Gas compressor stations have large pipework that can't be reached from outside without digging. Inspection contractors need a **tethered crawler** that enters the shut, vented and purged pipe. It drives along level runs, through elbows and up risers, shows the operator the way, and scans the wall all round for cracks and corrosion. The steel carries an oily film, scale and internal weld beads. One run stays within one pipe size, so adjustments may be made at the hatch.

The scan uses the customer's electromagnetic-acoustic probes, each 38 × 30 × 19 mm and 155 g. A probe pulls itself to steel with 200 N and must run close to the wall without rubbing. The tether is 14 mm thick with an aramid braid, and its winch also serves for recovery.

If power fails in a riser, the crawler must stay where it is. If its electronics die, the winch must be able to bring it out.

This is a premium product: a stuck crawler costs far more than a better part. The maker is a small machine builder with its own machining, sheet-metal, welding and assembly shops. It has the usual suppliers of castings, mouldings, printed parts, gears, springs, coatings and circuit boards.

| Target | Value |
|---|---|
| Inspect, level and vertical | DN 700 to DN 1000 |
| Drive and look, level only | up to DN 1400 |
| Reach on the tether | 250 m |
| Speed | at least 3.5 m/min |
| Weld beads to cross | 4 mm high |
| Gap from probe to wall | 0.3 to 1.5 mm |
| Supply at the surface | 300 V DC, 800 W |
| Pull of the tether in recovery | 3 kN |
| Mass with inspection equipment | at most 75 kg |
| Entry, inspection equipment off | round hatch, 500 mm |
| Volume | 20 a year |

## Design

## What the riser asks

The riser sets the grip. My mass budget is 57 kg, but adding up the pieces gives about 65 kg, so I size with 65 kg, or 638 N. On oily steel I count on a friction of 0.3, still to be tested.

The tether sets the pull. If it weighs 0.25 kg/m, 250 m drags with 250 × 0.25 × 9.81 × 0.3 = 184 N in a straight pipe, and each elbow multiplies that. Weight alone gives two lower tracks splayed at 36° only 638 / cos 36° × 0.3 = 237 N. The crawler therefore has to press against the roof in level runs too.

## Holding on to the pipe

| Option | At the limits | Verdict |
|---|---|---|
| Magnetic wheels | About 4 kN of magnet pull for the same margin, much of it lost when a bead lifts a wheel | Loses |
| Three equal tracks on spreading arms | Centres itself, but the mechanism fills the axis and leaves no flat deck | Loses |
| Two lower tracks, one pressed to the roof | One bracing force; base and deck stay free | Chosen |

I set the bracing at 1770 N. In DN 700 the lower tracks answer with 1770 / cos 36°, so the three normal forces add up to 3960 N. The riser then needs a friction of 638 / 3960 = 0.16, and at 0.3 about 550 N is left for the tether. In DN 1000 the splay is 24°, which leaves about 475 N.

The lower tracks are clamped by hand between 36° (DN 700) and 17° (DN 1400). A run has one pipe size, so a motor here would earn nothing.

## Three like tracks

Each track has a 60 W gearmotor lying inside a sealed two-part shell. It gives 11.3 N m at 35 rpm, and a 2:1 bevel pair makes that about 20 N m at 17.5 rpm. A 24-tooth T10 sprocket moves 240 mm a turn, so the speed is 4.2 m/min. The pull is 20 / 0.0382 = 524 N a track and 1.57 kN for three. That exceeds the 1.19 kN that bracing can grip in a riser.

Twenty-four polyurethane cleats are screwed to each belt and can be changed singly. Polyethylene rails back both runs.

## Keeping the scanner on the axis

From DN 700 to DN 1000 the pipe's axis rises 159 mm above the base. The deck travels from −35 to +165 mm.

Four upright screws would each carry only about 0.5 kN, but they would have to be geared together round the deck. I take one scissor driven by one Tr16×4 screw and pay in thrust. In DN 700 the levers stand at 15.4°. Bracing plus about 40 kg on the deck is 2.16 kN, and 2.16 / tan 15.4° = 7.8 kN.

- **Motor:** 13 N m × 24/18 = 17.3 N m at the screw. At 35% efficiency that gives 2π × 17.3 × 0.35 / 0.004 = 9.5 kN.
- **Bearing:** a 4.5 mm weld bead under all three tracks adds about 1.02 kN of bracing, which takes the thrust to 3.18 / tan 15.4° = 11.5 kN with the screw at rest. The thrust bearing is rated at 18.8 kN static. It alone locates the screw; the other end floats, because the thrust bends the frame.
- **Frame:** two tie rails stiffen the base plate beside the screw.
- **Holding:** the thread's lead angle is 5.2°, against a friction angle of about 9° at that efficiency, so the screw should hold without a brake.

## Reaching the roof

Two double scissors, driven by one motor through two screws, lift the upper track by up to 300 mm. DN 700 takes 131 mm and DN 1000 about 281 mm. In DN 700 the nuts need about 5.2 kN together, and the drive gives 8 kN.

Four springs of 101 N/mm together, preloaded by 11 mm, sit under the track. Bracing uses (1770 − 1111) / 101 = 6.5 mm of their 20 mm. A 4.5 mm bead under all three tracks uses another 10.1 mm. A travel sensor on the springs reads the bracing force.

## Scanning all round

A fixed ring of 38 mm probes would need 58 of them in DN 700. They would pull on the wall with 11.6 kN. Three probes on a turning head do the job, with a slip ring for endless rotation.

The head's motor and a 4:1 gear pair give 36 N m, or 103 N at the wall in DN 700 and 72 N in DN 1000. That is 0.17 and 0.12 of the magnets' 600 N, which the rollers carry. Two opposed arms reach the wall. The one with two probes must break 400 N of magnet pull, and its actuator gives 600 N.

Rollers 122 mm apart set the probe's gap. In DN 700 it is 1.36 mm in the middle and 0.84 mm at the magnet's edges; the 0.5 mm wear sheet on the probe leaves 0.86 and 0.34 mm free. For DN 1000 the probe is set 1.75 mm lower in its carriage.

## The tether as a rope

A caged ball and two crossed pins let the tether pull from any side. The bracket's worst section is at its upper screws. There 3 kN × 46 mm = 138 N m gives about 180 MPa in 7075. Its lower end, 26 mm further down, presses on the 6 mm rear wall with 138 / 0.026 = 5.3 kN. That wall is the weak spot.

## Materials and processes at 20 a year

Only the cleats, 1440 a year, repay a mould. Everything else does without moulds or dies.

| Pieces | Material | Process and what it asks |
|---|---|---|
| Shells, boxes, deck, base | 6061 | Milled; rounded pockets, few set-ups |
| Levers, nut blocks, splay and deck lugs | 7075 | Milled or laser-cut; pivot bores reamed, splay lugs tapped |
| Flat covers, tower cheeks, gibs | 6061, 304 | Laser-cut, some then drilled in a jig |
| Belly pan | 5052 | Laser-cut, two folds |
| Spur gears | 42CrMo4; large one 7075 | Turned and hobbed |
| Pins, pivot sleeves, round caps | Steel, 6061 | Turned from bar |
| Arm liners, tether fender | PA12 | Powder-printed; holes let powder out of the fender |
| Cleats | Polyurethane on 6061 | Moulded onto the plate; 8° draft |

Motors, lead screws, bearings, belts, seals, connectors, actuators, the methane sensor and the slip ring are bought.

## Power and cables

The 300 V ends in one box, whose converter feeds 24 V and 12 V rails. Slack loops beside the deck follow the lift. Cables to the turning head pass through the slip ring. On the power and driver boxes, plugs side by side differ in size or key. A separate rescue pair opens the brakes and draws in the arms without the controller.

## Building and servicing

Tracks, base, deck, boxes and scanner are built apart. The lower tracks are clamped to the base. Then the deck is lowered over its four guide rods and pinned to the lift, the upper track is set on its springs, and the scanner goes on last with six screws.

Cleats, both main fuses and the tether's end can be changed without opening a sealed housing. A hexagon key winds the bracing down by hand.

## Against the brief

| Target | Verdict |
|---|---|
| Inspect DN 700 to DN 1000 | Met for reach, with little to spare: lift 159 of 165 mm, bracing 281 of 300 mm, arms about 166 of 170 mm. Riser grip and elbows to be tested; the buyer must name the tightest elbow, and the room in it for tracks and scanner has to be worked out |
| Drive and look to DN 1400 | Met for fit, at 17° splay; the view from the two lit cameras is to be tested |
| 250 m reach | To be tested up to DN 1000. Above DN 1000 there is no bracing and only about 200 N of grip, so elbows will shorten the reach. **Missed** there: one elbow late in the run makes the drag 184 × e^(0.3 × π/2) = 295 N. Before release the base needs magnets close over the pipe's floor for these sizes; their pull has to be worked out, and they add mass |
| 3.5 m/min | Met: 4.2 |
| 4 mm beads | Met for driving: 16.6 of 20 mm spring travel at 4.5 mm, and the tracks' side plates clear the wall by 4.8 mm, so cleats must be changed after 0.8 mm of wear. Turning the probes over a seam this high is to be tested: at a steep 4 mm edge, rollers under 100 N need about 108 N, more than the head's rated 103 and 72 N. If its peak torque fails too, it needs a lower gear |
| Probe gap | Met when set with a gauge: 0.84 to 1.38 mm. The plastic ski round the probe comes within 0.26 mm of the wall, so rubbing is to be tested; in DN 700 the probe can go only 0.1 mm lower within the target, so a ski that rubs must be cut back |
| 300 V, 800 W | To be tested: at 90% efficiency the converter draws 700 / 0.9 = 778 W, which leaves 22 W for loss in the tether, whose core resistance has to be worked out |
| 3 kN recovery | Bracket met at 180 MPa, against a yield of about 500; the rear wall behind it is to be tested, after its bending is worked out, and thickened if it yields. Skidding with locked tracks takes about 1.4 kN in a level pipe; tether friction in elbows to be tested. Two elbows would make it 1.4 × e^(0.3 × π) = 3.6 kN, **missed** unless the rescue pair opens the brakes. In a riser climbed from below that could let the crawler run down, so before release the rescue circuit needs a drag on the motors, which isn't in the model |
| Hold on power loss | Track brakes close and the screws lock; to be tested in a riser |
| 75 kg | Met by estimate: about 65 kg, 8 over my own budget; to be weighed |
| 500 mm hatch | **Missed.** Folded, it is 504 mm from belly to upper cleats, and its width brings the hatch to about 570 mm. Before release the tracks, base, deck and rear camera must be packed closer, and the lift and bracing need longer travel to keep DN 1000 in reach. Or would a 600 mm hatch suit the buyer? |
| Price | Not costed |

The housings are sealed but have no flame paths. The crawler may enter only purged, gas-free pipe. A shut valve can still leak, and methane rises, so an infrared methane sensor closes the spare port of the upper track. At 10% of the lower explosive limit, or when the sensor falls silent, the surface unit cuts all power in the tether, the rescue pair's included. The crawler then stays put until the pipe is proved gas-free again; only then may the rescue pair be fed without the sensor. The model lacks the floor magnets and the rescue circuit's drag on the motors, and still has the 504 mm folded height and the shorter lift and bracing travel.

design.py (build123d, millimetres) builds the pieces and their assembly, and ends with product, the parts list, where each made piece names the folder of its shop programs. Its other words: bodies: what moves as one, the first standing still; joins: how the copies of a body hold; joints: a tree, each at 0 in the pose drawn; stops: copies that meet at the end of a range; loops: pins that close a linkage; couples: gears, screws, belts and cables; followers: pushed along until they touch; springs: their two ends; cables: drawn only; order: each copy with the way it comes from, and how far; show: about six seconds of the product at work; stands: false if it is held, hung or bolted down; mounted: what a wall, door or bench holds; yearly: how many are made in a year; spec: the ratings, loads, sizes and flows of such a product; turn: leaves its place by turning; drives: what moves each axis; tools: tool points with their payload; tolerances: datums, sizes and fits that matter, by piece. Part 1 of 6:

FILE: design.py
"""Tethered three-track crawler that inspects gas pipes from inside, with its EMAT module."""
import math
from collections import defaultdict

from build123d import *


def sin(degrees):
    return math.sin(math.radians(degrees))


def cos(degrees):
    return math.cos(math.radians(degrees))


def grid(xs, ys, zs):
    return [(x, y, z) for x in xs for y in ys for z in zs]


def both(v):
    return (-v, v)


def ring(radius, count, first=0):
    return [(radius * cos(first + 360 * k / count), radius * sin(first + 360 * k / count)) for k in range(count)]


# ---------------------------------------------------------------- sizes
# Pipe; the bracing and the inspection module reach from DN 700 to DN 1000, and in larger pipes the crawler only drives and looks
PIPE_R, PIPE_WALL, PIPE_ARC, PIPE_ENDS = 350, 10, 43, (-860, 480)
AXIS_Z = PIPE_R + PIPE_WALL

# Metric screws, all set with medium thread locker: pitch, clearance hole, counterbore, socket, button and countersunk head, hexagon key
PITCH = {2.5: 0.45, 3: 0.5, 4: 0.7, 5: 0.8, 6: 1, 8: 1.25, 10: 1.5, 12: 1.5, 14: 1.5, 16: 1.5, 20: 1.5}
CLEAR = {2.5: 2.9, 3: 3.4, 4: 4.5, 5: 5.5, 6: 6.6, 8: 9, 10: 10.5}
CBORE = {2.5: 5.2, 3: 6.2, 4: 7.6, 5: 9.5, 6: 11}
HEAD = {2.5: 4.5, 3: 5.5, 4: 7, 5: 8.5, 6: 10, 8: 13, 10: 16}
BUTTON = {3: 5.7, 4: 7.6, 8: 14}
CSINK = {3: 6.72, 4: 8.96, 5: 11.2, 6: 13.44, 8: 17.92}
KEY = {2.5: 2, 3: 2.5, 4: 3, 5: 4, 6: 5, 8: 6, 10: 8}
SHOULDER_SCREW = {6: (8, 13, 5.5, 11), 8: (10, 16, 7, 13)}  # ISO 7379: shoulder, head, its height, length of the thread
LENGTHS = (5, 6, 8, 10, 12, 14, 16, 20, 25, 30, 35, 40, 45, 50, 55, 60)
LEAD_IN, PORT_BORE = 0.5, 8.5
PORT_M, MID_PORT_M, BIG_PORT_M, STEM_L = 12, 16, 20, {12: 8, 16: 11, 20: 11}  # cable ports, all of pitch 1.5
M12_PLUGS = ("Straight plug", "Feed plug", "Data plug", "Junction plug")
M17_PLUGS = ("Supply plug", "Control plug", "Lift plug", "Brace plug", "Rotary plug", "Module plug", "Probe plug")
BIG_STEMS = {**dict.fromkeys(("Tether plug", "Power plug"), BIG_PORT_M), **dict.fromkeys((*M17_PLUGS, "Round plug", "Holder plug"), MID_PORT_M)}

PRESS, BEARING_FIT, BOND = 0.02, 0.01, 0.03  # oversize in a press fit and in a bearing (k5); play for retaining compound
SLIDING_FIT = 0.03  # play of a floating bearing in its greased seat
GASKET_T, LID_GAP = 1, 0.8  # a gasket covers the whole rim, is held by the lid's screws and squeezed 20%
GROMMET_FLANGE = (3, 2)
BAY_WALL = 4  # what is left of a box's wall between the screws of its lid

# Gearmotor, 42 mm frame
MOTOR_D, MOTOR_L, MOTOR_BOSS, MOTOR_SHAFT, MOTOR_SHAFT_L = 42, 160, 25, 10, 30
MOTOR_HOLES = ring(17.5, 4, 45)
SLEEVE_D, SLEEVE_WALL, SLEEVE_L, SLEEVE_SEAT = 48, 2, 174, 3
SLEEVE_FLANGE, SLEEVE_SCREWS = (52, 6), grid(both(21), both(21), [0])
SLEEVE_SEAL, SLEEVE_SEAL_GAP = (44, 2), 1.5  # O-ring under the sleeve's end, squeezed 25%

# Track: x across, y along, z away from the wall
SPLAY, SPLAY_LEAST = 36, 17
WHEEL_Y, BELT_PITCH, BELT_W, SPROCKET_TEETH, CLEAT_EVERY = 180, 10, 54, 24, 4  # T10 belt
BELT_R = SPROCKET_TEETH * BELT_PITCH / (2 * math.pi)
BELT_TEETH = SPROCKET_TEETH + 4 * WHEEL_Y // BELT_PITCH
BELT_LAND, BELT_BACK, BELT_TIP = 37.3, 39.3, 34.8
CLEAT_W, CLEAT_L, CLEAT_H, CLEAT_CROWN, CLEAT_SINK = 56, 14, 5.7, 160, 3.7
CLEAT_SCREWS = both(13)  # their heads lie 2 below the crown, which is there to wear
CLEAT_PLATE_T, CLEAT_LEDGE, CLEAT_DRAFT = CLEAT_H - CLEAT_SINK, 0.5, 8  # the mould closes on the plate's ledge
TRACK_R = PIPE_R - BELT_BACK - CLEAT_H
SHELL_W, SHELL_H, SHELL_ENDS, NOSE_W = 28.5, 30.5, (-139, 141.5), 19
BAY_W, BAY_H, BAY_ENDS, GEAR_ROOM_R, GEAR_ROOM_W = 22.5, 22, (-128, 138), 24.5, 14.5
FLANGE_T, FLANGE_H, FLANGE_NOSE, FLANGE_LIP, PINION_BEARING = 8, 18, 24.5, 1, (18, 24, 12)
NEEDLE_SEAT = PINION_BEARING[1] - 0.04  # R6, as a drawn cup needs in aluminium
MOTOR_Y = BAY_ENDS[1] - FLANGE_T
SHELL_DOWELS = [(0, -133.5, 0), (0, WHEEL_Y + 27.5, 0)]
TRACK_BOARD_Y, TRACK_BOARD_X = -63, 17.5
PLATE_T, PLATE_R, PLATE_EDGE = 9.5, 38.5, 4  # the belt runs between the rims of the two plates
PLATE_X = SHELL_W + PLATE_T
PLATE_SCREW_Y, PLATE_SCREW_Z, PLATE_SINK = (-66, 108), 26.2, 4.2
PLATE_DOWELS = [(0, -120, -PLATE_SCREW_Z), (0, 134, PLATE_SCREW_Z)]
PLATE_POCKETS, PLATE_POCKET = [((-82, 118), 21), ((-59, 101), 31), ((-168, -142), 29), ((143, 157), 29)], 7.5
SHELL_POCKETS, TRUNNION_PAD = ((-104, -73), (-59, -6), (6, 101)), 20
PORT_Y, PORT_PLATE, PORT_SCREWS = -100, 32, 11.5
PORT_HOLES = grid([0], both(PORT_SCREWS), both(PORT_SCREWS))
TRACK_PLUG_X, TRACK_PLUG = 11.5, (16, 40)
METHANE_SENSOR = (22, 22)  # diameter and length outside its flange
JACK_X, JACK_Y, JACK_TRAVEL = 33, -WHEEL_Y - 29, 3
CAP_D, CAP_TOP_D, CAP_H, CAP_HOLES = 52, 45, 6.5, ring(18, 3, 90)
DRIVE_BEARING, IDLER_BEARING, THRUST_BEARING, SPINDLE_BEARING = (15, 28, 7), (12, 24, 6), (10, 34, 20), (50, 65, 7)
BEARING_X, IDLER_SEAT_X, IDLER_W = 30, 21, 55
SEAL_SHAFT, SEAL_D, SEAL_W = 17, 23, 3
SPROCKET_X, SPROCKET_W, SPROCKET_HUB = 19.5, 8, 23
BEVEL_MODULE, BEVEL_TEETH, BEVEL_FACE, BEVEL_HUB = 1.25, (18, 36), 7.5, (3, 14)
KEY_L, KEY_X = 10, (-24.75, 9, 24.75)  # parallel keys 5 x 5
RAIL_T, RAIL_HOLES = 4, grid(both(14), (-110, 0, 125), [0])
RAIL_ENDS, NOSE_RAIL_HOLES = (SHELL_ENDS[0] + 4, SHELL_ENDS[1] - 1.5), grid(both(10), [152], [0])
LUG_Y, LUG_T, LUG_EYE, LUG_SCREWS = 130, 16, (-19, -10.5), 9
HINGE_X = TRACK_R * sin(SPLAY) + (LUG_EYE[0] - PLATE_X) * cos(SPLAY) - LUG_EYE[1] * sin(SPLAY)
HINGE_Z = AXIS_Z - TRACK_R * cos(SPLAY) + (LUG_EYE[0] - PLATE_X) * sin(SPLAY) + LUG_EYE[1] * cos(SPLAY)

# Base
BASE_Z, BASE_W, BASE_L, BASE_H, BASE_T, PAN_T, PAN_R, WALL_T = 117, 256, 420, 70, 10, 2, 11, 6
BASE_X, BASE_Y = BASE_W / 2 - PAN_T, BASE_L / 2 - WALL_T
MEMBER_T, MEMBER_NECK = 12, 51
WALL_BAND, WALL_RELIEF, WALL_POCKET = 13, 2.5, (116, (-60, -14), 3.5)
MEMBER_Y = LUG_Y + LUG_T / 2 + MEMBER_T / 2
MEMBER_SCREWS, PAN_SCREWS, WALL_SCREWS = (-92, -45, 45, 92), (-105, -35, 35, 105), (-117, -108, -46, -37, 37, 46, 108, 117)
PAN_PORT, PAN_PORT_D = (-25, -36), 25
PAN_DRAINS, PAN_DRAIN_D = grid(both(70), both(192), [-BASE_H]), 8
SPLAY_STOP_Z = -15  # M6 stop screws, class 10.9, that back the clamp bolts in a larger pipe
BASE_WINDOWS = [(72, 60, 40), (72, 112, 40), (72, 178, 34), (-70, 178, 34), (-72, -105, 40), (-72, -176, 36)]
BASE_POCKETS = [((44, 114), (-68, 130)), ((-114, -44), (-68, -27)), ((44, 96), (-132, -76)), ((-84, -52), (10, 70)), ((-120, -99), (-20, 130))]
ROD_X, ROD_Y, ROD_D, ROD_BORE, ROD_L = 112, (-85, 160), 16, 6.8, 330
RODS = grid(both(ROD_X), ROD_Y, [0])
FOOT, FOOT_SCREWS = (28, 38, 10), grid([0], both(14), [0])
ROD_SPRING_D, ROD_SPRING_WIRE, ROD_SPRING_FREE = 21, 1.5, 275
JUNCTION_AT, JUNCTION, JUNCTION_WALL, JUNCTION_LID = (-68, 40), (56, 140, 36), 7, 4
JUNCTION_LID_SCREWS, JUNCTION_FEET = grid(both(24.5), (-60, -20, 20, 60), [0]), grid(both(24.5), both(35), [0])
JUNCTION_PORTS, JUNCTION_END_PORTS, TERMINAL_SCREWS = (-48, 48), grid(both(10), [-JUNCTION[1] / 2], [22]), grid([0], both(30), [0])
POST_AT, POST, POST_SCREWS = (123, -140), (6, 32, 70), grid([0], both(9), [0])

# Screw drives of both lifts
SCREW_H, SCREW_D, SCREW_CORE, SCREW_LEAD = 26, 16, 11.5, 4  # Tr16x4
SCREW_BEARING, SCREW_COLLAR, SCREW_RELIEF, SCREW_TAIL = (10, 22, 6), 3, 4, 5.5
SCREW_FLOAT, GEAR_RECESS = 0.5, (40, 2)  # room behind each screw's floating bearing, and in the wall beside its gear
BEARING_NUT, BEARING_NUT_PITCH, SPLAY_NUT = (10, 16, 5), 1, (6, 10, 3.2)  # thread, width across flats, height
GEAR_MODULE, GEAR_W, GEAR_L, GEAR_HUB, BACKLASH = 1.5, 14, 21.6, 22, 0.12
MOTOR_TEETH, IDLER_TEETH, SCREW_TEETH, MOTOR_GEAR_BEARING = 18, 25, 24, (17, 26, 5)
MOTOR_STEP, SCREW_STEP = (GEAR_MODULE * (IDLER_TEETH + teeth) / 2 for teeth in (MOTOR_TEETH, SCREW_TEETH))
GEAR_SPAN = MOTOR_STEP + SCREW_STEP
CASE_L, CASE_WALL, CASE_ROOM, CASE_COVER = 34, 12, 20.6, 3  # CASE_L takes in the cover's gasket
LIFT_CASE_Y, LIFT_CASE_X, LIFT_CASE_FEET, LIFT_COVER_SCREWS = -166, (-26, 118), (-19, 19, 104), (-14, 56, 106)
BRACE_CASE_Y, BRACE_CASE_X, BRACE_CASE_FEET, BRACE_COVER_SCREWS = -134, (-96, 96), (-88, -50, 50, 88), (-78, -26, 26, 78)
COVER_SCREW_Z = 23.1
COVER_LEDGE, COVER_LEDGE_FROM, COVER_RECESS = (2, 8), 50, ((26, 50), 4, 1.5)
PEDESTAL_Y, PEDESTAL, PEDESTAL_FEET = 184, (60, 26, 46), grid(both(22), [9], [0])
PEDESTAL_DOWELS, THRUST_DOWEL = grid(both(9), [9], [0]), 6
PEDESTAL_CAP, PEDESTAL_CAP_SCREWS = (38, 32, 2), grid(both(15), [0], both(12.5))
NUT_D, NUT_L, NUT_FLANGE, NUT_SCREWS = 22, 30, (36, 5), grid([0], [0], both(14.5))
BLOCK_W, BLOCK_ENDS, BLOCK_TOP, STRIP_T = 37, (-11, 36), 19, 3
BLOCK_TAIL = (-40, -11)  # a long sole keeps the bracing nuts from tipping and dragging
STRIP_ENDS, STRIP_SCREWS = (-62, PEDESTAL_Y - 1), grid(both(12), (-55, 177), [0])
KEEPER, KEEPER_ENDS, KEEPER_TONGUE, KEEPER_SCREWS, KEEPER_SLOT = (28, 6), (-39, 33), 10, grid([0], (-31, 26), [0]), (-46, 170)
KEEPER_PLAY = 0.4  # takes up the strip's tolerance and the deck's paint
TIE_X, TIE_T, TIE_H, TIE_ENDS, TIE_SCREWS = 35.5, 8, 24, (-132, 204), (-122, -90, -10, 70, 160, 184)

# Deck lift: a scissor; its lever carries the deck behind, and its two links carry it in front on a sliding shoe
LIFT_RANGE, LIFT_LEVER, LIFT_Y, LIFT_DROP = (-35, 165), 260, -120, 26
LEVER_R, LEVER_W, LEVER_GAP, LEVER_WEB, LEVER_FORK, LINK_T, LINK_R = 11, 53.4, 37.4, (11, 16), 24, 8, 15
CHANNEL_W = BLOCK_W - 2 * LINK_T
EYE_R, EYE_D, PIVOT_D, PIVOT_JOURNAL, PIVOT_SEAT, PIVOT_PRESS = 12, 14, 12, 8.4, 9.5, 0.05  # each sleeve is pressed into a reamed bore in 7075
SEAT_GAP = BLOCK_W - 2 * PIVOT_SEAT
LINK_FOOT_L, LINK_FOOT_SCREWS, LUG_BLOCK_SCREWS = 50, grid(both(10), both(19), [0]), grid(both(10), [0], [0])
LINK_FOOT_DOWELS = grid(both(20), [0], [0])
SHOE_ENDS, SHOE_PLAY, SHOE_EAR = (-14, 28), 0.3, 14
GIB_X, GIB_ENDS, GIB_T, GIB_SCREWS = (27.2, 38), (0, 168), 3, (8, 84, 160)
DECK_Z, DECK_W, DECK_ENDS, DECK_T, DECK_DEEP, DECK_RIB = 238, 256, (-262, 215), 8, 25, 6
DECK_RIB_X, DECK_RIB_DEEP, DECK_RIB_FLAT, DECK_BOSS = 34, 17, 50, 14
KEEL_W, KEEL_FROM = 8, -106  # the long ribs have their full depth ahead of the lift lever's pivots
DECK_WINDOWS, CABLE_WINDOW = [(0, y, 28) for y in (0, 36, 72, 108, 144)] + [(108, 100, 24)], (0, 188, 34)
DECK_POCKETS = [(both(26), (-252, -134)), (both(26), (-106, -24))] + [(x, y) for x in ((-94, -42), (42, 94)) for y in [(-252, -150)]] + [((-122, -86), (-16, 140)), ((86, 122), (-64, 24)), ((86, 122), (48, 140))]
LIFT_RISE = DECK_Z - LIFT_DROP - BASE_Z - SCREW_H
LIFT_ANGLE = math.degrees(math.asin(LIFT_RISE / LIFT_LEVER))
LIFT_NUT_Y = LIFT_Y + LIFT_LEVER * cos(LIFT_ANGLE)
TUBE_D, TUBE_BORE, TUBE_SPIGOT, TUBE_H, TUBE_BUSH = 25, 17, 22, 162, (16, 18, 25)
TOP_RAIL, TOP_RAIL_ENDS = (30, 8), (-104, 175)
ROLLER_AT, ROLLER_Y, ROLLER_TILT, ROLLER_D, ROLLER_H, ROLLER_BUSH, ROLLER_ARM_T = (209, 440), (-50, 122), 12, 38, 19, 20, 24
ROLLER_ARM_SCREWS = (-7, 7)
HOOP_AT, HOOP_D, HOOP_T, HOOP_W, HOOP_BRACKET = (157, 36), 180, 2, 26, (100, 170, 6)

# Bracing lift: two double scissors under the upper track
BRACE_X, BRACE_Y, BRACE_STROKE = GEAR_SPAN, -112, 300
SCISSOR_L, SCISSOR_T, LEVER_OFF, SCISSOR_RISE, PIN_H, PIN_D = 260, 13, 1.05, 86, 24, 10
SCISSOR_ANGLE = math.degrees(math.asin(SCISSOR_RISE / SCISSOR_L))
SCISSOR_SPAN = SCISSOR_L * cos(SCISSOR_ANGLE)
BRACE_TRAVEL = SCISSOR_SPAN - math.sqrt(SCISSOR_L ** 2 - (SCISSOR_RISE + BRACE_STROKE / 2) ** 2)
HEAD_Y, HEAD_Z = BRACE_Y + SCISSOR_SPAN / 2, DECK_Z + SCREW_H + PIN_H + 2 * SCISSOR_RISE
PIVOT_FOOT_TOE, PIVOT_FOOT_SCREWS = (40, 14), grid(both(14), (0, 32), [0])
HEAD_GAP, CHEEK_T, CHEEK_TOP, CHEEK_DEEP, GROOVE, BAR_H, BAR_L = 36, 8, 30, 55, (16.1, 4.5), 14, 250
CHEEK_SCREWS = grid([0], (-110, -36, 36, 110), [CHEEK_TOP - BAR_H / 2])
BEAM_W, BEAM_L, BEAM_TOP, BEAM_END_T, BEAM_SPRING_Y, BEAM_TRAVEL = 24, 156, 15, 16, 62, 20
# The four springs have 101 N/mm. 1770 N takes 6.5 of the travel, and a 4.5 mm girth weld under all three tracks 10.1 more
BEAM_SPRING_D, BEAM_SPRING_WIRE, BEAM_SPRING_L, BEAM_SPRING_FREE, BEAM_SPRING_COILS = 24, 3.5, 55, 66, 7
BEAM_SPRING_SINK = 5
BEAM_GAP = BEAM_SPRING_L - BEAM_SPRING_SINK
GUIDE_SINK, SENSOR_Y, SENSOR, PLUNGER = 6, 42, (10, 28), (3, 34)
TOP_TRACK_Z = HEAD_Z + CHEEK_TOP + BEAM_GAP + BEAM_END_T - BEAM_TOP
TRUNNION_D, TRUNNION_STOP, TRUNNION_CAP, PITCH_RANGE = 16, 14, 8, 4
STOP_PIN_D, STOP_PIN_L, STOP_PIN_SEAT = 5, 35, 9  # hardened pins, ISO 8734, end the upper track's pitch
TRUNNION_HUB = BRACE_X - BEAM_W / 2 - PLATE_X - 0.1

# Module rotation
TOWER_X, TOWER_T, TOWER_Y, TOWER_H, TOWER_FEET = 43, 8, (66, 186), 160, (84, 168)
TOWER_SCREWS = grid(both(TOWER_X), [0], both(28))
RING_TEETH, PINION_TEETH, RING_W, RING_HUB = 80, 20, 12, 20
PINION_Z = GEAR_MODULE * (RING_TEETH + PINION_TEETH) / 2
HOUSING_R, HOUSING_LOBE, HOUSING_L, HOUSING_WALL, HOUSING_COVER, COVER_BOSS = 73, 28, 30, 12, 6, 18
HOUSING_SCREWS = [(x, 0, z) for x, z in ring(68, 6, 0)] + grid(both(29), [0], [PINION_Z - 2])
COVER_DOME, COVER_RIB = (38, 3), 12
HOUSING_EAR, COVER_DOWELS = (79, (-7, 17)), grid(both(73), [0], [10])
SPINDLE_SEAT_Y, SPINDLE_BORE, SPINDLE_NECK, SPINDLE_SEAL = 4, 30, 55, (55, 70, 8)
SPINDLE_FLANGE, SPIGOT = (96, 12), (80, 3)  # spigot 80 H7/g6
SPINDLE_L = 84  # the module, with its leads, turns ahead of the upper track's cleats
SPIGOT_SEAL, SPIGOT_SEAL_GAP = (SPIGOT[0], 2), 1.6  # O-ring between the flange and the module, squeezed 20%
MODULE_SCREWS, MODULE_DOWEL = [(x, 0, z) for x, z in ring(31, 6)], (0, 0, 26)
SLIP_RING_FLANGE, SLIP_RING_SCREWS, SLIP_RING_PILOT = (70, 4), grid(both(28), [0], both(28)), 3
SLIP_RING_SEAL, SLIP_RING_GROOVE = (SPINDLE_BEARING[1] - 4, 1.5), (65, 1.2)  # O-ring
ROTOR_PLAY, ROTOR_PIN, ROTOR_KEYWAY = 0.5, 3, 2  # the rotor floats in the spindle, whose keyway drives its pin

# Inspection module: x along its arms, z across them
MODULE_Y, MODULE_ANGLE = TOWER_Y[1] + SPINDLE_L, 22
MODULE, MODULE_WALL, MODULE_FLOOR, MODULE_LID, MODULE_PAD = (290, 54, 240), 8, 4, 2, 10
MODULE_SCREW_X = [44 * (k - 3) for k in range(7)]
MODULE_LID_SCREWS = grid(MODULE_SCREW_X, [0], both(116)) + grid(both(141), [0], (-92, -28, 28, 92))
MODULE_GASKET_T, MODULE_LID_GAP = 3, 2  # sponge, squeezed by a third
MODULE_PORTS, PULSER_X = (-10, 18), 88
ARM_OFFSET, ARM_RANGE, ARM_HEADS = 60, (-20, 170), (240, 196)
ARM_TUBE, ARM_TUBE_WALL, ARM_TUBE_L, RAM, RAM_WALL, RAM_L, LINER_L, LINER_LIP = 50, 3, 285, 40, 2, 265, 18, 3
ARM_TUBE_PLAY = 0.4  # each side of the raw tube in the box's wall, filled with sealant
ARM_MOUTH = ARM_RANGE[0] - LINER_LIP
ARM_LUG, ARM_LUG_X, ARM_LUG_SCREWS = (30, 12, 10), (-275, -130), grid(both(8), [0], [0])
ACTUATOR_PIN, ACTUATOR_D, ACTUATOR_BORE_L, ACTUATOR_ROD = -296, 32, 225, 18
ACTUATOR_GEARS, ACTUATOR_MOTOR, ACTUATOR_MOTOR_AT = 20, (25, 95), (7, 38)
ARM_HEAD, ARM_HEAD_T, ARM_PLUG, EAR_AT, EAR_T, EAR_Y, EAR_PIN = 56, 8, 14, (22, 13), 12, -16, 5
EAR_FOOT = (17, -19)  # the second screw of the probe holder
ROCKER_ANGLE, ROCKER_T, ROCKER_W, ROCKER_RANGE, YOKE_RANGE, TILT_RANGE, STOP_R = 6.2, 10, 13, 8, 12, 10, 11.5
PIVOT_L, SHIM, DISC_FITTED = 12, (8, 14, 1), 1  # each shim is picked to give its disc spring this height
CARRIAGE_SPREAD, PROBE_ANGLE = 26.2, 23.6
WHEEL_D, WHEEL_W, WHEEL_X, AXLE_D = 25, 8, 61, 5
BEAD_RAMP, WHEEL_CONE, SKI_SIDE = 5, 5.5, 7  # hauled along the pipe, wheels and skis ride up a 4.5 mm girth weld: the rise, and their runs
CARRIAGE_R = math.sqrt((PIPE_R - 0.1 - WHEEL_D / 2) ** 2 - WHEEL_X ** 2)
YOKE_T, YOKE_PIVOT, YOKE_TIP, TILT_Z, TILT_STOP = 12, -70, 70.2, -12, 8
PROBE, PROBE_Z, MAGNET, WEAR_T, PROBE_PIVOT = (56, 52), (-19, 8.5), (38, 30, 19), 0.5, -11
PROBE_GAP, FEELER_TOP = 1, 13  # the pin beside the probe stays under a weld bead
PROBE_FACE = round(PIPE_R - CARRIAGE_R - PROBE_GAP, 1)
MAGNET_Z = PROBE_FACE - WEAR_T - MAGNET[2]
SKI_L, SKI_FLAT, SKI_TIP, SKI_SINK, SKI_SCREWS = 96, 41, 1.8, 6.2, grid([0], both(20.6), [0])  # its tips clear a 4.5 mm weld bead
END_L, END_W, END_NECK, END_SHOULDER, END_Z, END_SCREWS = 42, 60, 42, 19, (-20, 6), grid([0], both(13), [-11])
END_WEB, END_HOLE, END_DROP = 9, (6, 11), 0.75  # wide holes let the probe be set 0.25 nearer the wall, or 1.75 further for DN 1000
STAY_T, STAY_SCREW_X, FEELER_Y = 3, 41, -30
HOLDER_T, HOLDER_TONGUE, HOLDER_LID = 46, 10, 4
HOLDER_SCREWS = [(240, 0, 30), (279, 0, 30), (283, 0, -26), (276, 0, -78), (233, 0, -78), (227, 0, -30)]
HOLDER_PORT, HOLDER_LEAD = (257, 0, -62), (278, 10, 6)
LEAD_GLAND, TRUNK_GLAND = (8, 4, 11, 6, 13), (20, 14, 24, 8, 24)  # thread, cable, width across flats, lengths of stem and body
MODULE_BACK = Pos(0, MODULE_Y, 0)  # the probes' leads and their tapes are placed from here
TAPE_W, TAPES = 16, {"Pair tape": [("module", (214, -5.5, 401), (0.68, 0, 0.73)), ("module", (262, -5.5, 435), (0.97, 0, 0.22)), ("right arm", (272, -5.5, 377), (0.96, 0, -0.28))],
                     "Lead tape": [("left arm", (-250, 68, 352), (0.15, 0, 1)), ("left arm", (-226, 66, 300), (0, 0.1, 1))]}

# Electronics boxes and cameras
POWER_Y, POWER, POWER_WALL, POWER_FLOOR, POWER_FLANGE, POWER_LID = -212, (196, 64, 82), 8, 10, (214, -49, 35, 12), 6
POWER_SCREW_X = (-80, -27, 27, 80)
POWER_FEET, POWER_LID_SCREWS = grid(both(102.5), (-40, 26), [0]), grid(POWER_SCREW_X, both(28), [0])
EARTH_AT, EARTH_WASHER = (80, 13, POWER_FLOOR), (4.3, 8, 0.5)  # its seat and the lid's countersinks are masked from the paint, and its screw is set dry
POWER_PORTS = [("Tether plug", BIG_PORT_M, -9, 67.5), ("Supply plug", MID_PORT_M, -9, 43.5), ("Control plug", MID_PORT_M, -9, 22.5)]  # no plug fits another's socket
FUSE_HOLDERS, FUSE_HOLDER = grid([-POWER[0] / 2], [-9], (42, 67)), (20, 22, 22)  # diameter, and lengths outside and behind its flange
BRAKE_RESISTOR, BRAKE_RESISTOR_AT = (21, 16, 5), (-71.5, -13, POWER_FLOOR)
CONVERTER_SCREWS, POWER_POSTS = grid(both(54), [0], [0]), grid(both(70), [0], [0])
CLAMP_AT, CLAMP, CLAMP_SCREW_Z = -5, (25, 16, 35), 31
RIBBED_AT, RIBBED, RIBBED_CORNER, RIBBED_ROOM, RIBBED_FLOOR = (0, -268, 396), (244, 62, 138), 14, (220, 120), 4
RIBBED_LEDGE = (8, 3)  # keeps the holes of the camera blocks' screws blind
LID_T, RIB_H, RIB_W, RIB_EDGE, RIB_PITCH = 4, 3, 6, 1.2, (55, 46)
RIBBED_SCREWS = grid([38 * (k - 2.5) for k in range(6)], [0], both(64)) + grid(both(114), [0], [22 * (k - 2.5) for k in range(6)])
RIBBED_JACKS = grid(both(104), [0], both(63))  # screws in these threads lift the lid off its gasket
RIBBED_PORTS, CONTROLLER_HOLES, BOSS_H = [(26, 39), (24, 8)], grid((-80, 0, 80), [0], both(36)), 7
STAY_L, STAY_TOP, STAY_SCREW_AT, STAY_FEET = 30, 392, (116, (345, 380)), (7, 23)
LEFT_STAY_X, RIGHT_STAY_X = -123.5, 118
BRIDGE, BRIDGE_X, BRIDGE_Y, BRIDGE_SCREWS, BARREL = (54, 60, 19), 74, 32, grid(both(12), [23], [0]), (26, 80)
BARREL_Y, BARREL_PIN, SADDLE = -20, 12.5, (186, 29, 9)
BRIDGE_SEAL, BRIDGE_SEAT = (11, 1.5), 1.2  # O-ring
BRIDGE_POCKET = (-9, 17)
CAMERA, CAMERA_FACE, CAMERA_ROOM, CAMERA_FLOOR, CAMERA_RELIEF = (175, 80, 42), 5, (158, 62), 9, 5.5
CAMERA_LEDGE = 1.5  # keeps the holes of its feet blind
CAMERA_SCREWS = grid(both(82), both(34), [0]) + grid((-41, 0, 41), both(35.5), [0]) + grid(both(83.3), [0], [0])
CAMERA_FEET, CAMERA_FEET_Z, CAMERA_END_FEET, CAMERA_PORT, CAMERA_Y = both(30), -35, both(20), (66, 17), -266
LAMP_X, LAMP_BEZEL, LENS_BEZEL, GLASS_T, LAMP_BOARD_D, LAMP_HOLES = 50.5, (54, 50, 43), (39, 35, 26), 4, 44, both(12)
LAMP_POST, IMAGER_SCREWS = 18, grid(both(19), [0], [0])
FRONT_CAMERA_AT, FRONT_FOOT = (-150, 218), 12
SIDE_AT, SIDE, SIDE_WALL, SIDE_STEP, SIDE_LID = (-185, -45, 226), (53, 230, 134), 9, (45, 92), 8
SIDE_SOLE = 10.5  # keeps the holes of the brackets' screws blind
SIDE_SCREWS = grid([0], [35 * (k - 3) for k in range(7)], [4.5]) + grid([0], [32 * k - 55 for k in range(6)], [129.5]) + grid([0], [110.5], (36, 67, 98)) + [(0, -110.5, 30), (0, -110.5, 60), (0, -80, 87.5)]
SIDE_REAR_PORTS = [("Power plug", BIG_PORT_M, 24, 39), ("Round plug", MID_PORT_M, 24, 74)]
SIDE_TOP_PORTS, SIDE_STEP_PORT, SIDE_FRONT_PORTS = [(16, -40), (30, 20), (30, 75)], (16, -94), grid([28], [0], (35, 65, 95))
SIDE_FRONT_PLUGS, SIDE_TOP_PLUGS = ("Feed plug", "Lift plug", "Module plug"), ("Rotary plug", "Brace plug")
FUSE_BLOCK, FUSE_BLOCK_AT, FUSE_BLOCK_SCREWS = (96, 20, 16), (15, 22.5), grid(both(36), [-4], [0])
SIDE_BOARDS, DRIVER_BOARD, DRIVER_HOLES = [(y, 65.5) for y in (-40, 15, 70)], (60, 40), both(25)
BRACKET_Y, BRACKET_T, BRACKET_X, BRACKET_SCREWS, BRACKET_BOX_SCREWS = (-153, -55), 16, (-186, -64), (-118, -104), (-172, -148)
BRACKET_TIES = grid((-181, -139), [BRACKET_T / 2], [-10])
BOARD_T, POWER_BOARD_T, CONTROLLER_BOARD, POWER_BOARD, PULSER_BOARD, PULSER_HOLES = 1.6, 2, (172, 84), (150, 42), (80, 56), grid(both(32), [0], both(20))
# Sockets on the boards
DRIVER_SOCKETS = {"supply": (-16, 13), "motor": (2, 13), "sensor": (21, 15)}
CONTROLLER_SOCKETS = {"supply": (-72, 8), "drive bus": (-72, -14), "front camera": (-54, 22), "rear camera": (54, 22), "track bus": (72, 8), "module": (72, -14)}
POWER_SOCKETS = {"brake": (-54, 12), "from converter": (-54, -10), "24 V": (54, -10), "enable": (30, 0)}
PULSER_SOCKETS = {"supply": (-34.2, 1), "actuator": (-12, 22.5), "probe 1": (30, 11), "probe 2": (30, -11)}
LAMP_SOCKET = (11, -6)

# Tether end
BALL_PLAY, BALL_FLAT, BALL_SLOT = 0.6, 15, 17  # the stud swings 26 degrees all round, and 65 upward in the cap's slot
BALL_Z, BALL_D, BALL_NECK, BALL_PLATE, BALL_SEAT, BALL_SCREWS = 158, 34, 16, (52, 12), 10, grid(both(18), [0], both(18))
BALL_Y = -BASE_L / 2 - BALL_PLATE[1]
TETHER_FEET = grid(both(15), [0], (-46, -64))
TOGGLE_PINS, TOGGLE_W, TOGGLE_JAW, TOGGLE_EYE, TOGGLE_BORE, TOGGLE_NUT = (39, 62), 29.8, 17.2, 9, 8.1, (6, 10, 6)
TOGGLE_EYE_D = 9  # as in a shackle, each eye hangs on its 8 mm pin with play for grit
ANCHOR_FORK = (TOGGLE_PINS[1] - TOGGLE_EYE - 1, TOGGLE_PINS[1] + TOGGLE_EYE + 3)
TETHER_DROOP, TETHER_TUBE, TETHER_WALL, TETHER_START, TETHER_END, ANCHOR_SPIGOT = 20, 36, 1.5, 82, 312, 6
TETHER_SPIGOT_R = TETHER_TUBE / 2 - TETHER_WALL - 0.2  # with play for the raw tube's bore
TETHER_D, SOCKET_SPIGOT, SOCKET_RING, SOCKET_FLANGE, SOCKET_NOSE, SOCKET_CONE = 14, 22, 12, 2, (22, 12), (27, 19)
SOCKET_SCREW_Z, SOCKET_SCREWS = 5, [Vector(way) for way in ring(1, 6)]
TRUNK_PORT, TRUNK_LEAN, TRUNK_ROLL, BRANCH_D, BRANCH_ENDS = 160, 55, -25, 24, (11, 44)  # the cable's way out of the tube
TRUNK_CLIP, TRUNK_CLIP_AT = (2, 12, 18), (120, -241, -DECK_BOSS)
BUFFER, BUFFER_R, BUFFER_FROM, BUFFER_WALL = (112, 108), 44, 200, 3
BUFFER_TO = (BALL_Z - PIPE_WALL - 0.8 - BUFFER[1] / 2 * cos(TETHER_DROOP)) / sin(TETHER_DROOP)

# Flanged bush 10 x 12 x 12 and disc spring DIN 2093 A16
FLANGED_BUSH_BORE, FLANGED_BUSH_OD, FLANGED_BUSH_L, FLANGED_BUSH_FLANGE, FLANGED_BUSH_WALL, FLANGED_BUSH_CH = 10, 12, 12, 18, 1, 0.6
DISC_SPRING_OD, DISC_SPRING_ID, DISC_SPRING_T, DISC_SPRING_L0, DISC_SPRING_H0 = 16, 8.2, 0.9, 1.25, 0.35

# ---------------------------------------------------------------- features
X, Y, Z = Vector(1, 0, 0), Vector(0, 1, 0), Vector(0, 0, 1)
ADD, CUT, KEEP = Mode.ADD, Mode.SUBTRACT, Mode.INTERSECT


def moved(points, x=0, y=0, z=0):
    return [(p[0] + x, p[1] + y, p[2] + z) for p in points]


def facing(point, way, x_dir=None):
    return Plane(origin=point, z_dir=way, x_dir=x_dir).location


def outline(corners):
    """A face through corners (u, v), or (u, v, radius) where the corner is rounded."""
    spots, ends, edges = [Vector(c[0], c[1]) for c in corners], [], []
    for k, (corner, p) in enumerate(zip(corners, spots)):
        if len(corner) < 3 or not corner[2]:
            ends.append((p, None, p))
            continue
        a, b = (spots[k - 1] - p).normalized(), (spots[(k + 1) % len(spots)] - p).normalized()
        half = math.acos(a.dot(b)) / 2
        run = corner[2] / math.tan(half)
        ends.append((p + a * run, p + (a + b).normalized() * (corner[2] / math.sin(half) - corner[2]), p + b * run))
    for (start, mid, end), following in zip(ends, ends[1:] + ends[:1]):
        if mid is not None:
            edges.append(Edge.make_three_point_arc(start, mid, end))
        if (following[0] - end).length > 1e-6:
            edges.append(Edge.make_line(end, following[0]))
    face = Face(Wire(edges))
    return face if face.normal_at().Z > 0 else -face


def wrapped(circles):
    """A face whose rim runs anticlockwise round circles (u, v, radius); a negative radius is a hollow."""
    lines, edges = [], []
    for (u, v, r), (s, t, q) in zip(circles, circles[1:] + circles[:1]):
        turn = math.atan2(t - v, s - u) - math.acos((r - q) / math.hypot(s - u, t - v))
        out = Vector(math.cos(turn), math.sin(turn))
        lines.append((Vector(u, v) + out * r, Vector(s, t) + out * q))
    for k, (start, end) in enumerate(lines):
        before = lines[k - 1]
        if (start - before[1]).length > 1e-6:
            edges.append(Edge.make_tangent_arc(before[1], before[1] - before[0], start))
        edges.append(Edge.make_line(start, end))
    return Face(Wire(edges))


def sweep_flat(axis, span, section, mode=ADD):
    """Extrudes a section between two places on an axis; it is drawn in y z, x z or x y."""
    plane = Plane.YZ.offset(span[0]) if axis is X else Plane.XZ.offset(-span[1]) if axis is Y else Plane.XY.offset(span[0])
    with BuildSketch(plane) as sketch:
        add(section)
    extrude(sketch.sketch, amount=span[1] - span[0], dir=plane.z_dir, mode=mode)


def slab(axis, span, corners, mode=ADD):
    sweep_flat(axis, span, outline(corners), mode)


def lobes(axis, span, circles, mode=ADD):
    sweep_flat(axis, span, wrapped(circles), mode)


def discs(axis, span, centres, d, mode=ADD):
    sweep_flat(axis, span, [Face(Wire.make_circle(d / 2, Plane((u, v, 0)))) for u, v in centres], mode)


def block(x, y, z, r=0, axis=Z, mode=ADD):
    """A block between limits, with the edges along the axis rounded."""
    span, u, v = (x, y, z) if axis is X else (y, x, z) if axis is Y else (z, x, y)
    slab(axis, span, [(u[0], v[0], r), (u[1], v[0], r), (u[1], v[1], r), (u[0], v[1], r)], mode)


def turned(corners, mode=ADD):
    """Revolves corners (radius, z) about z."""
    with BuildSketch(Plane.XZ) as sketch:
        add(outline(corners))
    revolve(sketch.sketch, Axis.Z, mode=mode)


def stepped(steps, bore=0, edge=0.3):
    """A turned piece from steps (diameter, from, to), with both ends chamfered."""
    side = [p for d, z0, z1 in steps for p in ((d / 2, z0), (d / 2, z1))]
    (r0, z0), (r1, z1) = side[0], side[-1]
    inside = [(bore / 2 + edge, z1), (bore / 2, z1 - edge), (bore / 2, z0 + edge), (bore / 2 + edge, z0)] if bore else [(0, z1), (0, z0)]
    turned([(r0 - edge, z0), (r0, z0 + edge), *side[1:-1], (r1, z1 - edge), (r1 - edge, z1), *inside])


def holes(points, way, profile):
    """Cuts a hole of profile (radius, depth) at each point of the face that looks along way."""
    rim = [(0, 0, 0), *((r, 0, -depth) for r, depth in profile), (0, 0, -profile[-1][1])]
    tool = Solid.revolve(Face(Wire.make_polygon(rim)), 360, Axis.Z)
    with Locations(*[facing(p, way) for p in points]):
        add(tool, mode=CUT)


def drilled(d, points, way, depth):
    holes(points, way, [(d / 2, 0), (d / 2, depth)])


def seat(d, points, way, depth):
    holes(points, way, [(d / 2 + LEAD_IN, 0), (d / 2, LEAD_IN), (d / 2, depth)])


def tapped(m, points, way, depth=None):
    depth, core = depth or round(2.1 * m, 1), (m - PITCH[m]) / 2
    holes(points, way, [(m / 2, 0), (m / 2, depth), (core, depth), (core, depth + 2 * PITCH[m])])


def tapped_through(m, points, way, depth):
    drilled(m, points, way, depth)


def cleared(m, points, way, depth):
    drilled(CLEAR[m], points, way, depth)


def counterbored(m, points, way, depth, sink=None):
    sink = sink or m + 0.2
    holes(points, way, [(CBORE[m] / 2, 0), (CBORE[m] / 2, sink), (CLEAR[m] / 2, sink), (CLEAR[m] / 2, depth)])


def countersunk(m, points, way, depth):
    holes(points, way, [(CSINK[m] / 2, 0), (CLEAR[m] / 2, (CSINK[m] - CLEAR[m]) / 2), (CLEAR[m] / 2, depth)])


def rectangle(w, h, r):
    return outline([(-w / 2, -h / 2, r), (w / 2, -h / 2, r), (w / 2, h / 2, r), (-w / 2, h / 2, r)])


def stop_hole(pin, radius, swing):
    """Diameter of the hole in which a stop pin, so far from its pivot, swings so many degrees each way."""
    return round(20 * (pin + 4 * radius * sin(swing / 2)) + 0.5) / 20


def keyway(bore, width, over, span):
    block((0, bore / 2 + over), both(width / 2), span, mode=CUT)


def keyseat(width, floor, z, length):
    """A P9 seat in a shaft along z."""
    block((floor, floor + 10), both((width - PRESS) / 2), (z - length / 2, z + length / 2), (width - PRESS) / 2, X, CUT)


def flank(module, teeth, radius):
    """Half the angle of an involute tooth at a radius, in radians."""
    involute = lambda a: math.tan(a) - a
    base = module * teeth / 2 * cos(20)
    return (math.pi * module / 2 - BACKLASH) / (module * teeth) + involute(math.radians(20)) - involute(math.acos(min(base / radius, 1)))


def spur_teeth(teeth, span):
    root, tip = GEAR_MODULE * (teeth / 2 - 1.25), GEAR_MODULE * (teeth / 2 + 1)
    low = max(root + 0.3, GEAR_MODULE * teeth / 2 * cos(20))
    edges = []
    for k in range(teeth):
        at = lambda r, side, n=k: Vector(r, 0).rotate(Axis.Z, 360 * n / teeth + side * math.degrees(flank(GEAR_MODULE, teeth, r)))
        mid = (low + tip) / 2
        edges += [Edge.make_line(at(root, -1), at(low, -1)), Edge.make_three_point_arc(at(low, -1), at(mid, -1), at(tip, -1)),
                  Edge.make_three_point_arc(at(tip, -1), at(tip, 0), at(tip, 1)), Edge.make_three_point_arc(at(tip, 1), at(mid, 1), at(low, 1)),
                  Edge.make_line(at(low, 1), at(root, 1)), Edge.make_line(at(root, 1), at(root, -1, k + 1))]
    sweep_flat(Z, span, Face(Wire(edges)))


def bevel_teeth(teeth, mate, first, back):
    """A straight bevel gear with its apex at the origin and its body toward +z; back: the corners of its hub."""
    cone, m = math.atan2(teeth, mate), BEVEL_MODULE
    reach, virtual = m * math.hypot(teeth, mate) / 2, teeth / math.cos(cone)
    toe = 1 - BEVEL_FACE / reach
    heel = lambda h: (reach * math.sin(cone) + h * math.cos(cone), reach * math.cos(cone) - h * math.sin(cone))
    side = []
    for h in (-1.5 * m, -0.5 * m, 0, 0.5 * m, m):
        r = m * virtual / 2 + h
        half = flank(m, virtual, r)
        u, w = heel(r * math.cos(half) - m * virtual / 2)
        side.append((u, r * math.sin(half), w))
    section = [Vector(p) for p in side] + [Vector(u, -v, w) for u, v, w in side[::-1]]
    root, rim = heel(-1.25 * m), heel(-2 * m)
    turned([(0, toe * rim[1]), (toe * rim[0], toe * rim[1]), (toe * root[0], toe * root[1]), root, rim, *back])
    tooth = Solid.make_loft([Wire.make_polygon([p * f for p in section]) for f in (0.995, toe + 0.005)], ruled=True)
    with PolarLocations(0, teeth, first):
        add(tooth)


def along_belt(s, radius):
    """Place (y, z) and outward angle at s along the pitch line, from the top of the idler toward the sprocket."""
    run, turn = 2 * WHEEL_Y, math.pi * BELT_R
    half, s = divmod(s % (2 * (run + turn)), run + turn)
    angle = 90 - math.degrees(max(s - run, 0) / BELT_R)
    sign = -1 if half else 1
    return sign * (min(s, run) - WHEEL_Y + radius * cos(angle)), sign * radius * sin(angle), angle + 180 * half


def belt_place(tooth, radius, x=0):
    y, z, angle = along_belt(tooth * BELT_PITCH, radius)
    return (x, y, z), Vector(0, cos(angle), sin(angle))


# ---------------------------------------------------------------- tracks
def make_track_shell():
    """One of two like halves."""
    with BuildPart() as shell:
        slab(X, (0, NOSE_W), [(SHELL_ENDS[0], -SHELL_H, 4), (WHEEL_Y + SHELL_H, -SHELL_H, SHELL_H), (WHEEL_Y + SHELL_H, SHELL_H, SHELL_H), (SHELL_ENDS[0], SHELL_H, 4)])
        slab(X, (NOSE_W, SHELL_W), [(SHELL_ENDS[0], -SHELL_H, 4), (SHELL_ENDS[1], -SHELL_H), (SHELL_ENDS[1], SHELL_H), (SHELL_ENDS[0], SHELL_H, 4)])
        block((0, BAY_W), BAY_ENDS, both(BAY_H), BAY_H - FLANGE_H, X, CUT)
        for ends in SHELL_POCKETS:
            block((0, BAY_W), ends, both(SHELL_H - 3.5), 4, X, CUT)
        block((SHELL_W - 3.5, SHELL_W), (-30, 118), both(20), 6, X, CUT)
        block((0, GEAR_ROOM_W), (MOTOR_Y, WHEEL_Y), both(GEAR_ROOM_W), mode=CUT)
        discs(X, (0, GEAR_ROOM_W), [(WHEEL_Y, 0)], 2 * GEAR_ROOM_R, CUT)
        discs(X, (TRACK_BOARD_X, BAY_W), [(TRACK_BOARD_Y + y, 0) for y in DRIVER_HOLES], 7)
        tapped(3, [(TRACK_BOARD_X, TRACK_BOARD_Y + y, 0) for y in DRIVER_HOLES], -X)
        drilled(SEAL_SHAFT + 2, [(NOSE_W, WHEEL_Y, 0)], X, NOSE_W - GEAR_ROOM_W)
        seat(SEAL_D, [(NOSE_W, WHEEL_Y, 0)], X, LEAD_IN + SEAL_W)
        drilled(4, moved(PLATE_DOWELS, SHELL_W), X, 7.5)
        drilled(13, [(SHELL_W, PORT_Y, 0)], X, SHELL_W - BAY_W)
        counterbored(3, [(SHELL_W, MOTOR_Y + FLANGE_T / 2, 0)], X, SHELL_W - BAY_W)
        cleared(4, grid([SHELL_W], PLATE_SCREW_Y, [PLATE_SCREW_Z]), X, SHELL_W)
        tapped(4, grid([SHELL_W], PLATE_SCREW_Y, [-PLATE_SCREW_Z]), X)
        tapped(4, grid([0], PLATE_SCREW_Y, [-PLATE_SCREW_Z]), -X)
        drilled(3, SHELL_DOWELS, -X, 6)
        for side in both(1):
            tapped(3, [(x, y, side * SHELL_H) for x, y, _ in RAIL_HOLES + NOSE_RAIL_HOLES if x > 0], Z * side, 5.5)
    return shell.part


def side_plate(pad=0):
    with BuildSketch(Plane.YZ) as sketch:
        SlotCenterToCenter(2 * WHEEL_Y, 2 * PLATE_R)
    plate = extrude(sketch.sketch, amount=PLATE_T)
    chamfer(plate.faces().sort_by(Axis.X)[-1].edges(), PLATE_EDGE)
    for (start, end), half in PLATE_POCKETS:
        for ends in ((start, -pad), (pad, end)) if pad and start < 0 < end else [(start, end)]:
            block((0, PLATE_POCKET), ends, both(half), 6, X, CUT)
    drilled(4, moved(PLATE_DOWELS, PLATE_T), X, PLATE_T)
    block((0, PLATE_T), (JACK_Y - 20, JACK_Y), both(6), 2, X, CUT)
    lobes(X, (0, PLATE_T), [(-WHEEL_Y + y, 0, IDLER_BEARING[0] / 2 + 0.05) for y in both(JACK_TRAVEL)], CUT)
    cleared(4, [(JACK_X - SHELL_W, JACK_Y, 0)], -Y, -JACK_Y - WHEEL_Y)
    drilled(DRIVE_BEARING[1] - 3, [(PLATE_T, WHEEL_Y, 0)], X, PLATE_T)
    seat(DRIVE_BEARING[1] + BOND, [(PLATE_T, WHEEL_Y, 0)], X, PLATE_X - BEARING_X)
    tapped(3, [(PLATE_T, WHEEL_Y + v, u) for u, v in CAP_HOLES] + moved(PORT_HOLES, PLATE_T, PORT_Y), X)
    drilled(13, [(PLATE_T, PORT_Y, 0)], X, PLATE_T)
    counterbored(4, grid([PLATE_T], PLATE_SCREW_Y, both(PLATE_SCREW_Z)), X, PLATE_T, PLATE_SINK)

def make_outer_plate():
    with BuildPart() as plate:
        side_plate()
    return plate.part


def make_mounting_plate():
    """A side plate that takes the splay lugs or a trunnion."""
    with BuildPart() as plate:
        side_plate(TRUNNION_PAD)
        countersunk(5, grid([0], both(LUG_Y), both(LUG_SCREWS)), -X, PLATE_T)
        tapped_through(8, [(PLATE_T, 0, 0)], X, PLATE_T)
        drilled(STOP_PIN_D - PRESS, [(PLATE_T, TRUNNION_STOP, 0)], X, PLATE_T)
    return plate.part


def make_bearing_cap():
    spigot = PLATE_X - BEARING_X - DRIVE_BEARING[2]
    with BuildPart() as cap:
        turned([(0, 0.5), (12, 0.5), (12, -spigot), (13.7, -spigot), (13.95, 0.25 - spigot), (13.95, 0), (CAP_D / 2, 0), (CAP_D / 2, 3), (CAP_TOP_D / 2, CAP_H), (0, CAP_H)])
        countersunk(3, [(u, v, CAP_H) for u, v in CAP_HOLES], Z, CAP_H)
    return cap.part


def make_port_cover():
    with BuildPart() as cover:
        block((0, 3), both(PORT_PLATE / 2), both(PORT_PLATE / 2), 3, X)
        countersunk(3, moved(PORT_HOLES, 3), X, 3)
    return cover.part


def make_motor_flange():
    """Its nose fits the shell's gear room and carries the pinion's needle bearing."""
    with BuildPart() as flange:
        block(both(BAY_W), (0, FLANGE_T), both(FLANGE_H), 2, Y)
        discs(Y, (FLANGE_T, FLANGE_NOSE), [(0, 0)], 2 * GEAR_ROOM_W - 0.04)
        drilled(PINION_BEARING[1] - 3, [(0, 0, 0)], -Y, FLANGE_NOSE)
        drilled(NEEDLE_SEAT, [(0, 0, 0)], -Y, FLANGE_NOSE - FLANGE_LIP)
        seat(MOTOR_BOSS, [(0, 0, 0)], -Y, 3)
        counterbored(4, [(u, FLANGE_NOSE, v) for u, v in MOTOR_HOLES], Y, FLANGE_NOSE, FLANGE_NOSE - FLANGE_T + 4.2)
        for side in both(1):
            tapped(3, [(side * BAY_W, FLANGE_T / 2, 0)], X * side)
    return flange.part


def make_drive_shaft():
    end, d = BEARING_X + DRIVE_BEARING[2], DRIVE_BEARING[0]
    with BuildPart() as shaft:
        stepped([(d + BEARING_FIT, -end, -SPROCKET_X), (SEAL_SHAFT, -SPROCKET_X, -3), (20, -3, BEVEL_HUB[0]), (SEAL_SHAFT - BOND, BEVEL_HUB[0], SPROCKET_X), (d + BEARING_FIT, SPROCKET_X, end)], edge=LEAD_IN)
        for z, over in zip(KEY_X, (d, SEAL_SHAFT, d)):
            keyseat(5, over / 2 - 3, z, KEY_L)
    return shaft.part


def make_sprocket():
    tip, root = BELT_LAND - 0.05, BELT_TIP - 0.3
    with BuildPart() as wheel:  # T10, 24 teeth
        stepped([(2 * tip, 0, SPROCKET_W), (SPROCKET_HUB, SPROCKET_W, BEARING_X - SPROCKET_X)], DRIVE_BEARING[0])
        with BuildSketch():
            with PolarLocations(0, SPROCKET_TEETH):
                add(outline([(tip + 1, -3.8), (tip + 1, 3.8), (root, 2.2, 1.6), (root, -2.2, 1.6)]))
            with PolarLocations(22.5, 6):
                Circle(7)
        extrude(amount=SPROCKET_W, mode=CUT)
        keyway(DRIVE_BEARING[0], 5, 2.3, (0, BEARING_X - SPROCKET_X))
    return wheel.part


def make_idler():
    with BuildPart() as drum:
        stepped([(2 * BELT_TIP - 0.1, -IDLER_W / 2, IDLER_W / 2)], edge=1)
        drilled(20, [(0, 0, IDLER_W / 2)], Z, IDLER_W)
        for side in both(1):
            seat(IDLER_BEARING[1] - BEARING_FIT, [(0, 0, side * IDLER_W / 2)], Z * side, IDLER_W / 2 - IDLER_SEAT_X)
        drilled(17, [(u, v, IDLER_W / 2) for u, v in ring(23.5, 7)], Z, IDLER_W)
    return drum.part


def make_idler_axle():
    d, end = IDLER_BEARING[0], PLATE_X - 0.5
    with BuildPart() as axle:
        stepped([(d + BEARING_FIT, -end, -IDLER_SEAT_X), (15, -IDLER_SEAT_X, IDLER_SEAT_X), (d + BEARING_FIT, IDLER_SEAT_X, end)], edge=LEAD_IN)
        tapped_through(4, grid([d], [0], both(JACK_X)), X, 2 * d)
    return axle.part


def make_slide_rail():
    with BuildPart() as rail:  # polyethylene, on which the belt's nylon facing drags least
        block(both(BELT_W / 2), RAIL_ENDS, (0, RAIL_T), 4)
        countersunk(3, moved(RAIL_HOLES, z=RAIL_T), Z, RAIL_T)
    return rail.part


def make_nose_rail():
    """Backs the belt between the two sprockets, so that no cleat spans their gap."""
    start, across = RAIL_ENDS[1] + 0.5, both(NOSE_W - 0.5)
    with BuildPart() as rail:
        for r, mode in ((SHELL_H + RAIL_T, ADD), (SHELL_H, CUT)):
            slab(X, across, [(start, -r), (WHEEL_Y + r, -r, r), (WHEEL_Y + r, r, r), (start, r)], mode)
        for side in both(1):
            countersunk(3, moved(NOSE_RAIL_HOLES, z=side * (SHELL_H + RAIL_T)), Z * side, RAIL_T)
    return rail.part


def make_cleat_plate():
    """The cleat's backing, on which its screws bear."""
    with BuildPart() as plate:
        block(both(CLEAT_W / 2), both(CLEAT_L / 2), (0, CLEAT_PLATE_T), 1.5)
        cleared(3, grid(CLEAT_SCREWS, [0], [0]), -Z, CLEAT_PLATE_T)
    return plate.part


def make_cleat():
    """Polyurethane of 85 Shore A, moulded onto its primed plate: friction 0.3 on oily steel, where a riser needs 0.16."""
    with BuildPart() as cleat:
        with BuildSketch(Plane.XY.offset(CLEAT_PLATE_T)):
            RectangleRounded(CLEAT_W - 2 * CLEAT_LEDGE, CLEAT_L - 2 * CLEAT_LEDGE, 1)
        extrude(amount=CLEAT_SINK + 0.5, taper=CLEAT_DRAFT)
        discs(Y, both(CLEAT_L), [(0, CLEAT_H - CLEAT_CROWN)], 2 * CLEAT_CROWN, KEEP)
        holes(grid((*CLEAT_SCREWS, 0), [0], [CLEAT_H]), Z, [(CBORE[3] / 2 + 0.2, 0), (CBORE[3] / 2, CLEAT_SINK)])
    return cleat.part


def make_splay_lug():
    with BuildPart() as lug:
        lobes(Y, both(LUG_T / 2), [(0, 14.5, 0), (-9, 11.5, 3), (*LUG_EYE, 10), (0, -24, 0)])
        tapped_through(10, [(LUG_EYE[0], LUG_T / 2, LUG_EYE[1])], Y, LUG_T)
        tapped(5, grid([0], [0], both(LUG_SCREWS)), X, 8)
    return lug.part


# ---------------------------------------------------------------- base
def make_base_plate():
    with BuildPart() as plate:
        block(both(BASE_X), both(BASE_Y), (-BASE_T, 0))
        for x, y in BASE_POCKETS:
            block(x, y, (-BASE_T, -3.5), 10, mode=CUT)
        for x, y, d in BASE_WINDOWS:
            drilled(d, [(x, y, 0)], Z, BASE_T)
        drilled(22, [(JUNCTION_AT[0], JUNCTION_AT[1] + y, 0) for y in JUNCTION_PORTS], Z, BASE_T)
        countersunk(5, grid(MEMBER_SCREWS, both(MEMBER_Y), [0]), Z, BASE_T)
        cleared(8, RODS + moved(PEDESTAL_FEET, y=PEDESTAL_Y), Z, BASE_T)
        cleared(5, grid(LIFT_CASE_FEET, [LIFT_CASE_Y - CASE_WALL / 2], [0]), Z, BASE_T)
        cleared(4, grid(both(TIE_X), TIE_SCREWS, [0]), Z, BASE_T)
        drilled(THRUST_DOWEL, moved(PEDESTAL_DOWELS, y=PEDESTAL_Y) + moved(LINK_FOOT_DOWELS, y=LIFT_Y), Z, BASE_T)
        cleared(3, moved(JUNCTION_FEET, *JUNCTION_AT), Z, BASE_T)
        tapped_through(5, moved(LINK_FOOT_SCREWS, y=LIFT_Y), Z, BASE_T)
        tapped_through(3, [p for x, y, _ in RODS for p in moved(FOOT_SCREWS, x, y)] + STRIP_SCREWS, Z, BASE_T)
        for side in both(1):
            tapped(4, grid([side * BASE_X], PAN_SCREWS, [-BASE_T / 2]), X * side)
            tapped(4, grid(WALL_SCREWS, [side * BASE_Y], [-BASE_T / 2]), Y * side)
        tapped(6, [(x, -BASE_Y, BALL_Z + z - BASE_Z) for x, _, z in TETHER_FEET if BALL_Z + z > BASE_Z - BASE_T], -Y)
        tapped_through(4, moved(POST_SCREWS, POST_AT[0] - 10, POST_AT[1]), Z, BASE_T)
    return plate.part


def make_base_pan():
    x, inner = BASE_W / 2, PAN_R - PAN_T
    with BuildPart() as pan:
        slab(Y, both(BASE_Y), [(-x, 0), (-x, -BASE_H, PAN_R), (x, -BASE_H, PAN_R), (x, 0), (BASE_X, 0), (BASE_X, PAN_T - BASE_H, inner), (-BASE_X, PAN_T - BASE_H, inner), (-BASE_X, 0)])
        for y in both(MEMBER_Y):
            block(both(x), (y - MEMBER_T / 2 - 0.5, y + MEMBER_T / 2 + 0.5), (-MEMBER_NECK - 0.5, 0), mode=CUT)
        cleared(4, grid([x], PAN_SCREWS, [-BASE_T / 2]), X, BASE_W)
        drilled(PAN_PORT_D, [(x, *PAN_PORT)], X, BASE_W)
        drilled(PAN_DRAIN_D, PAN_DRAINS, -Z, PAN_T)
    return pan.part


def end_wall():
    x = BASE_W / 2
    slab(Y, (0, WALL_T), [(-x, 0), (-x, -BASE_H, PAN_R), (x, -BASE_H, PAN_R), (x, 0)])
    cleared(4, grid(WALL_SCREWS, [WALL_T], [-BASE_T / 2]), Y, WALL_T)


def make_front_wall():
    x, z, depth = WALL_POCKET
    with BuildPart() as wall:
        end_wall()
        block(both(x), (0, depth), z, 8, Y, CUT)
    return wall.part
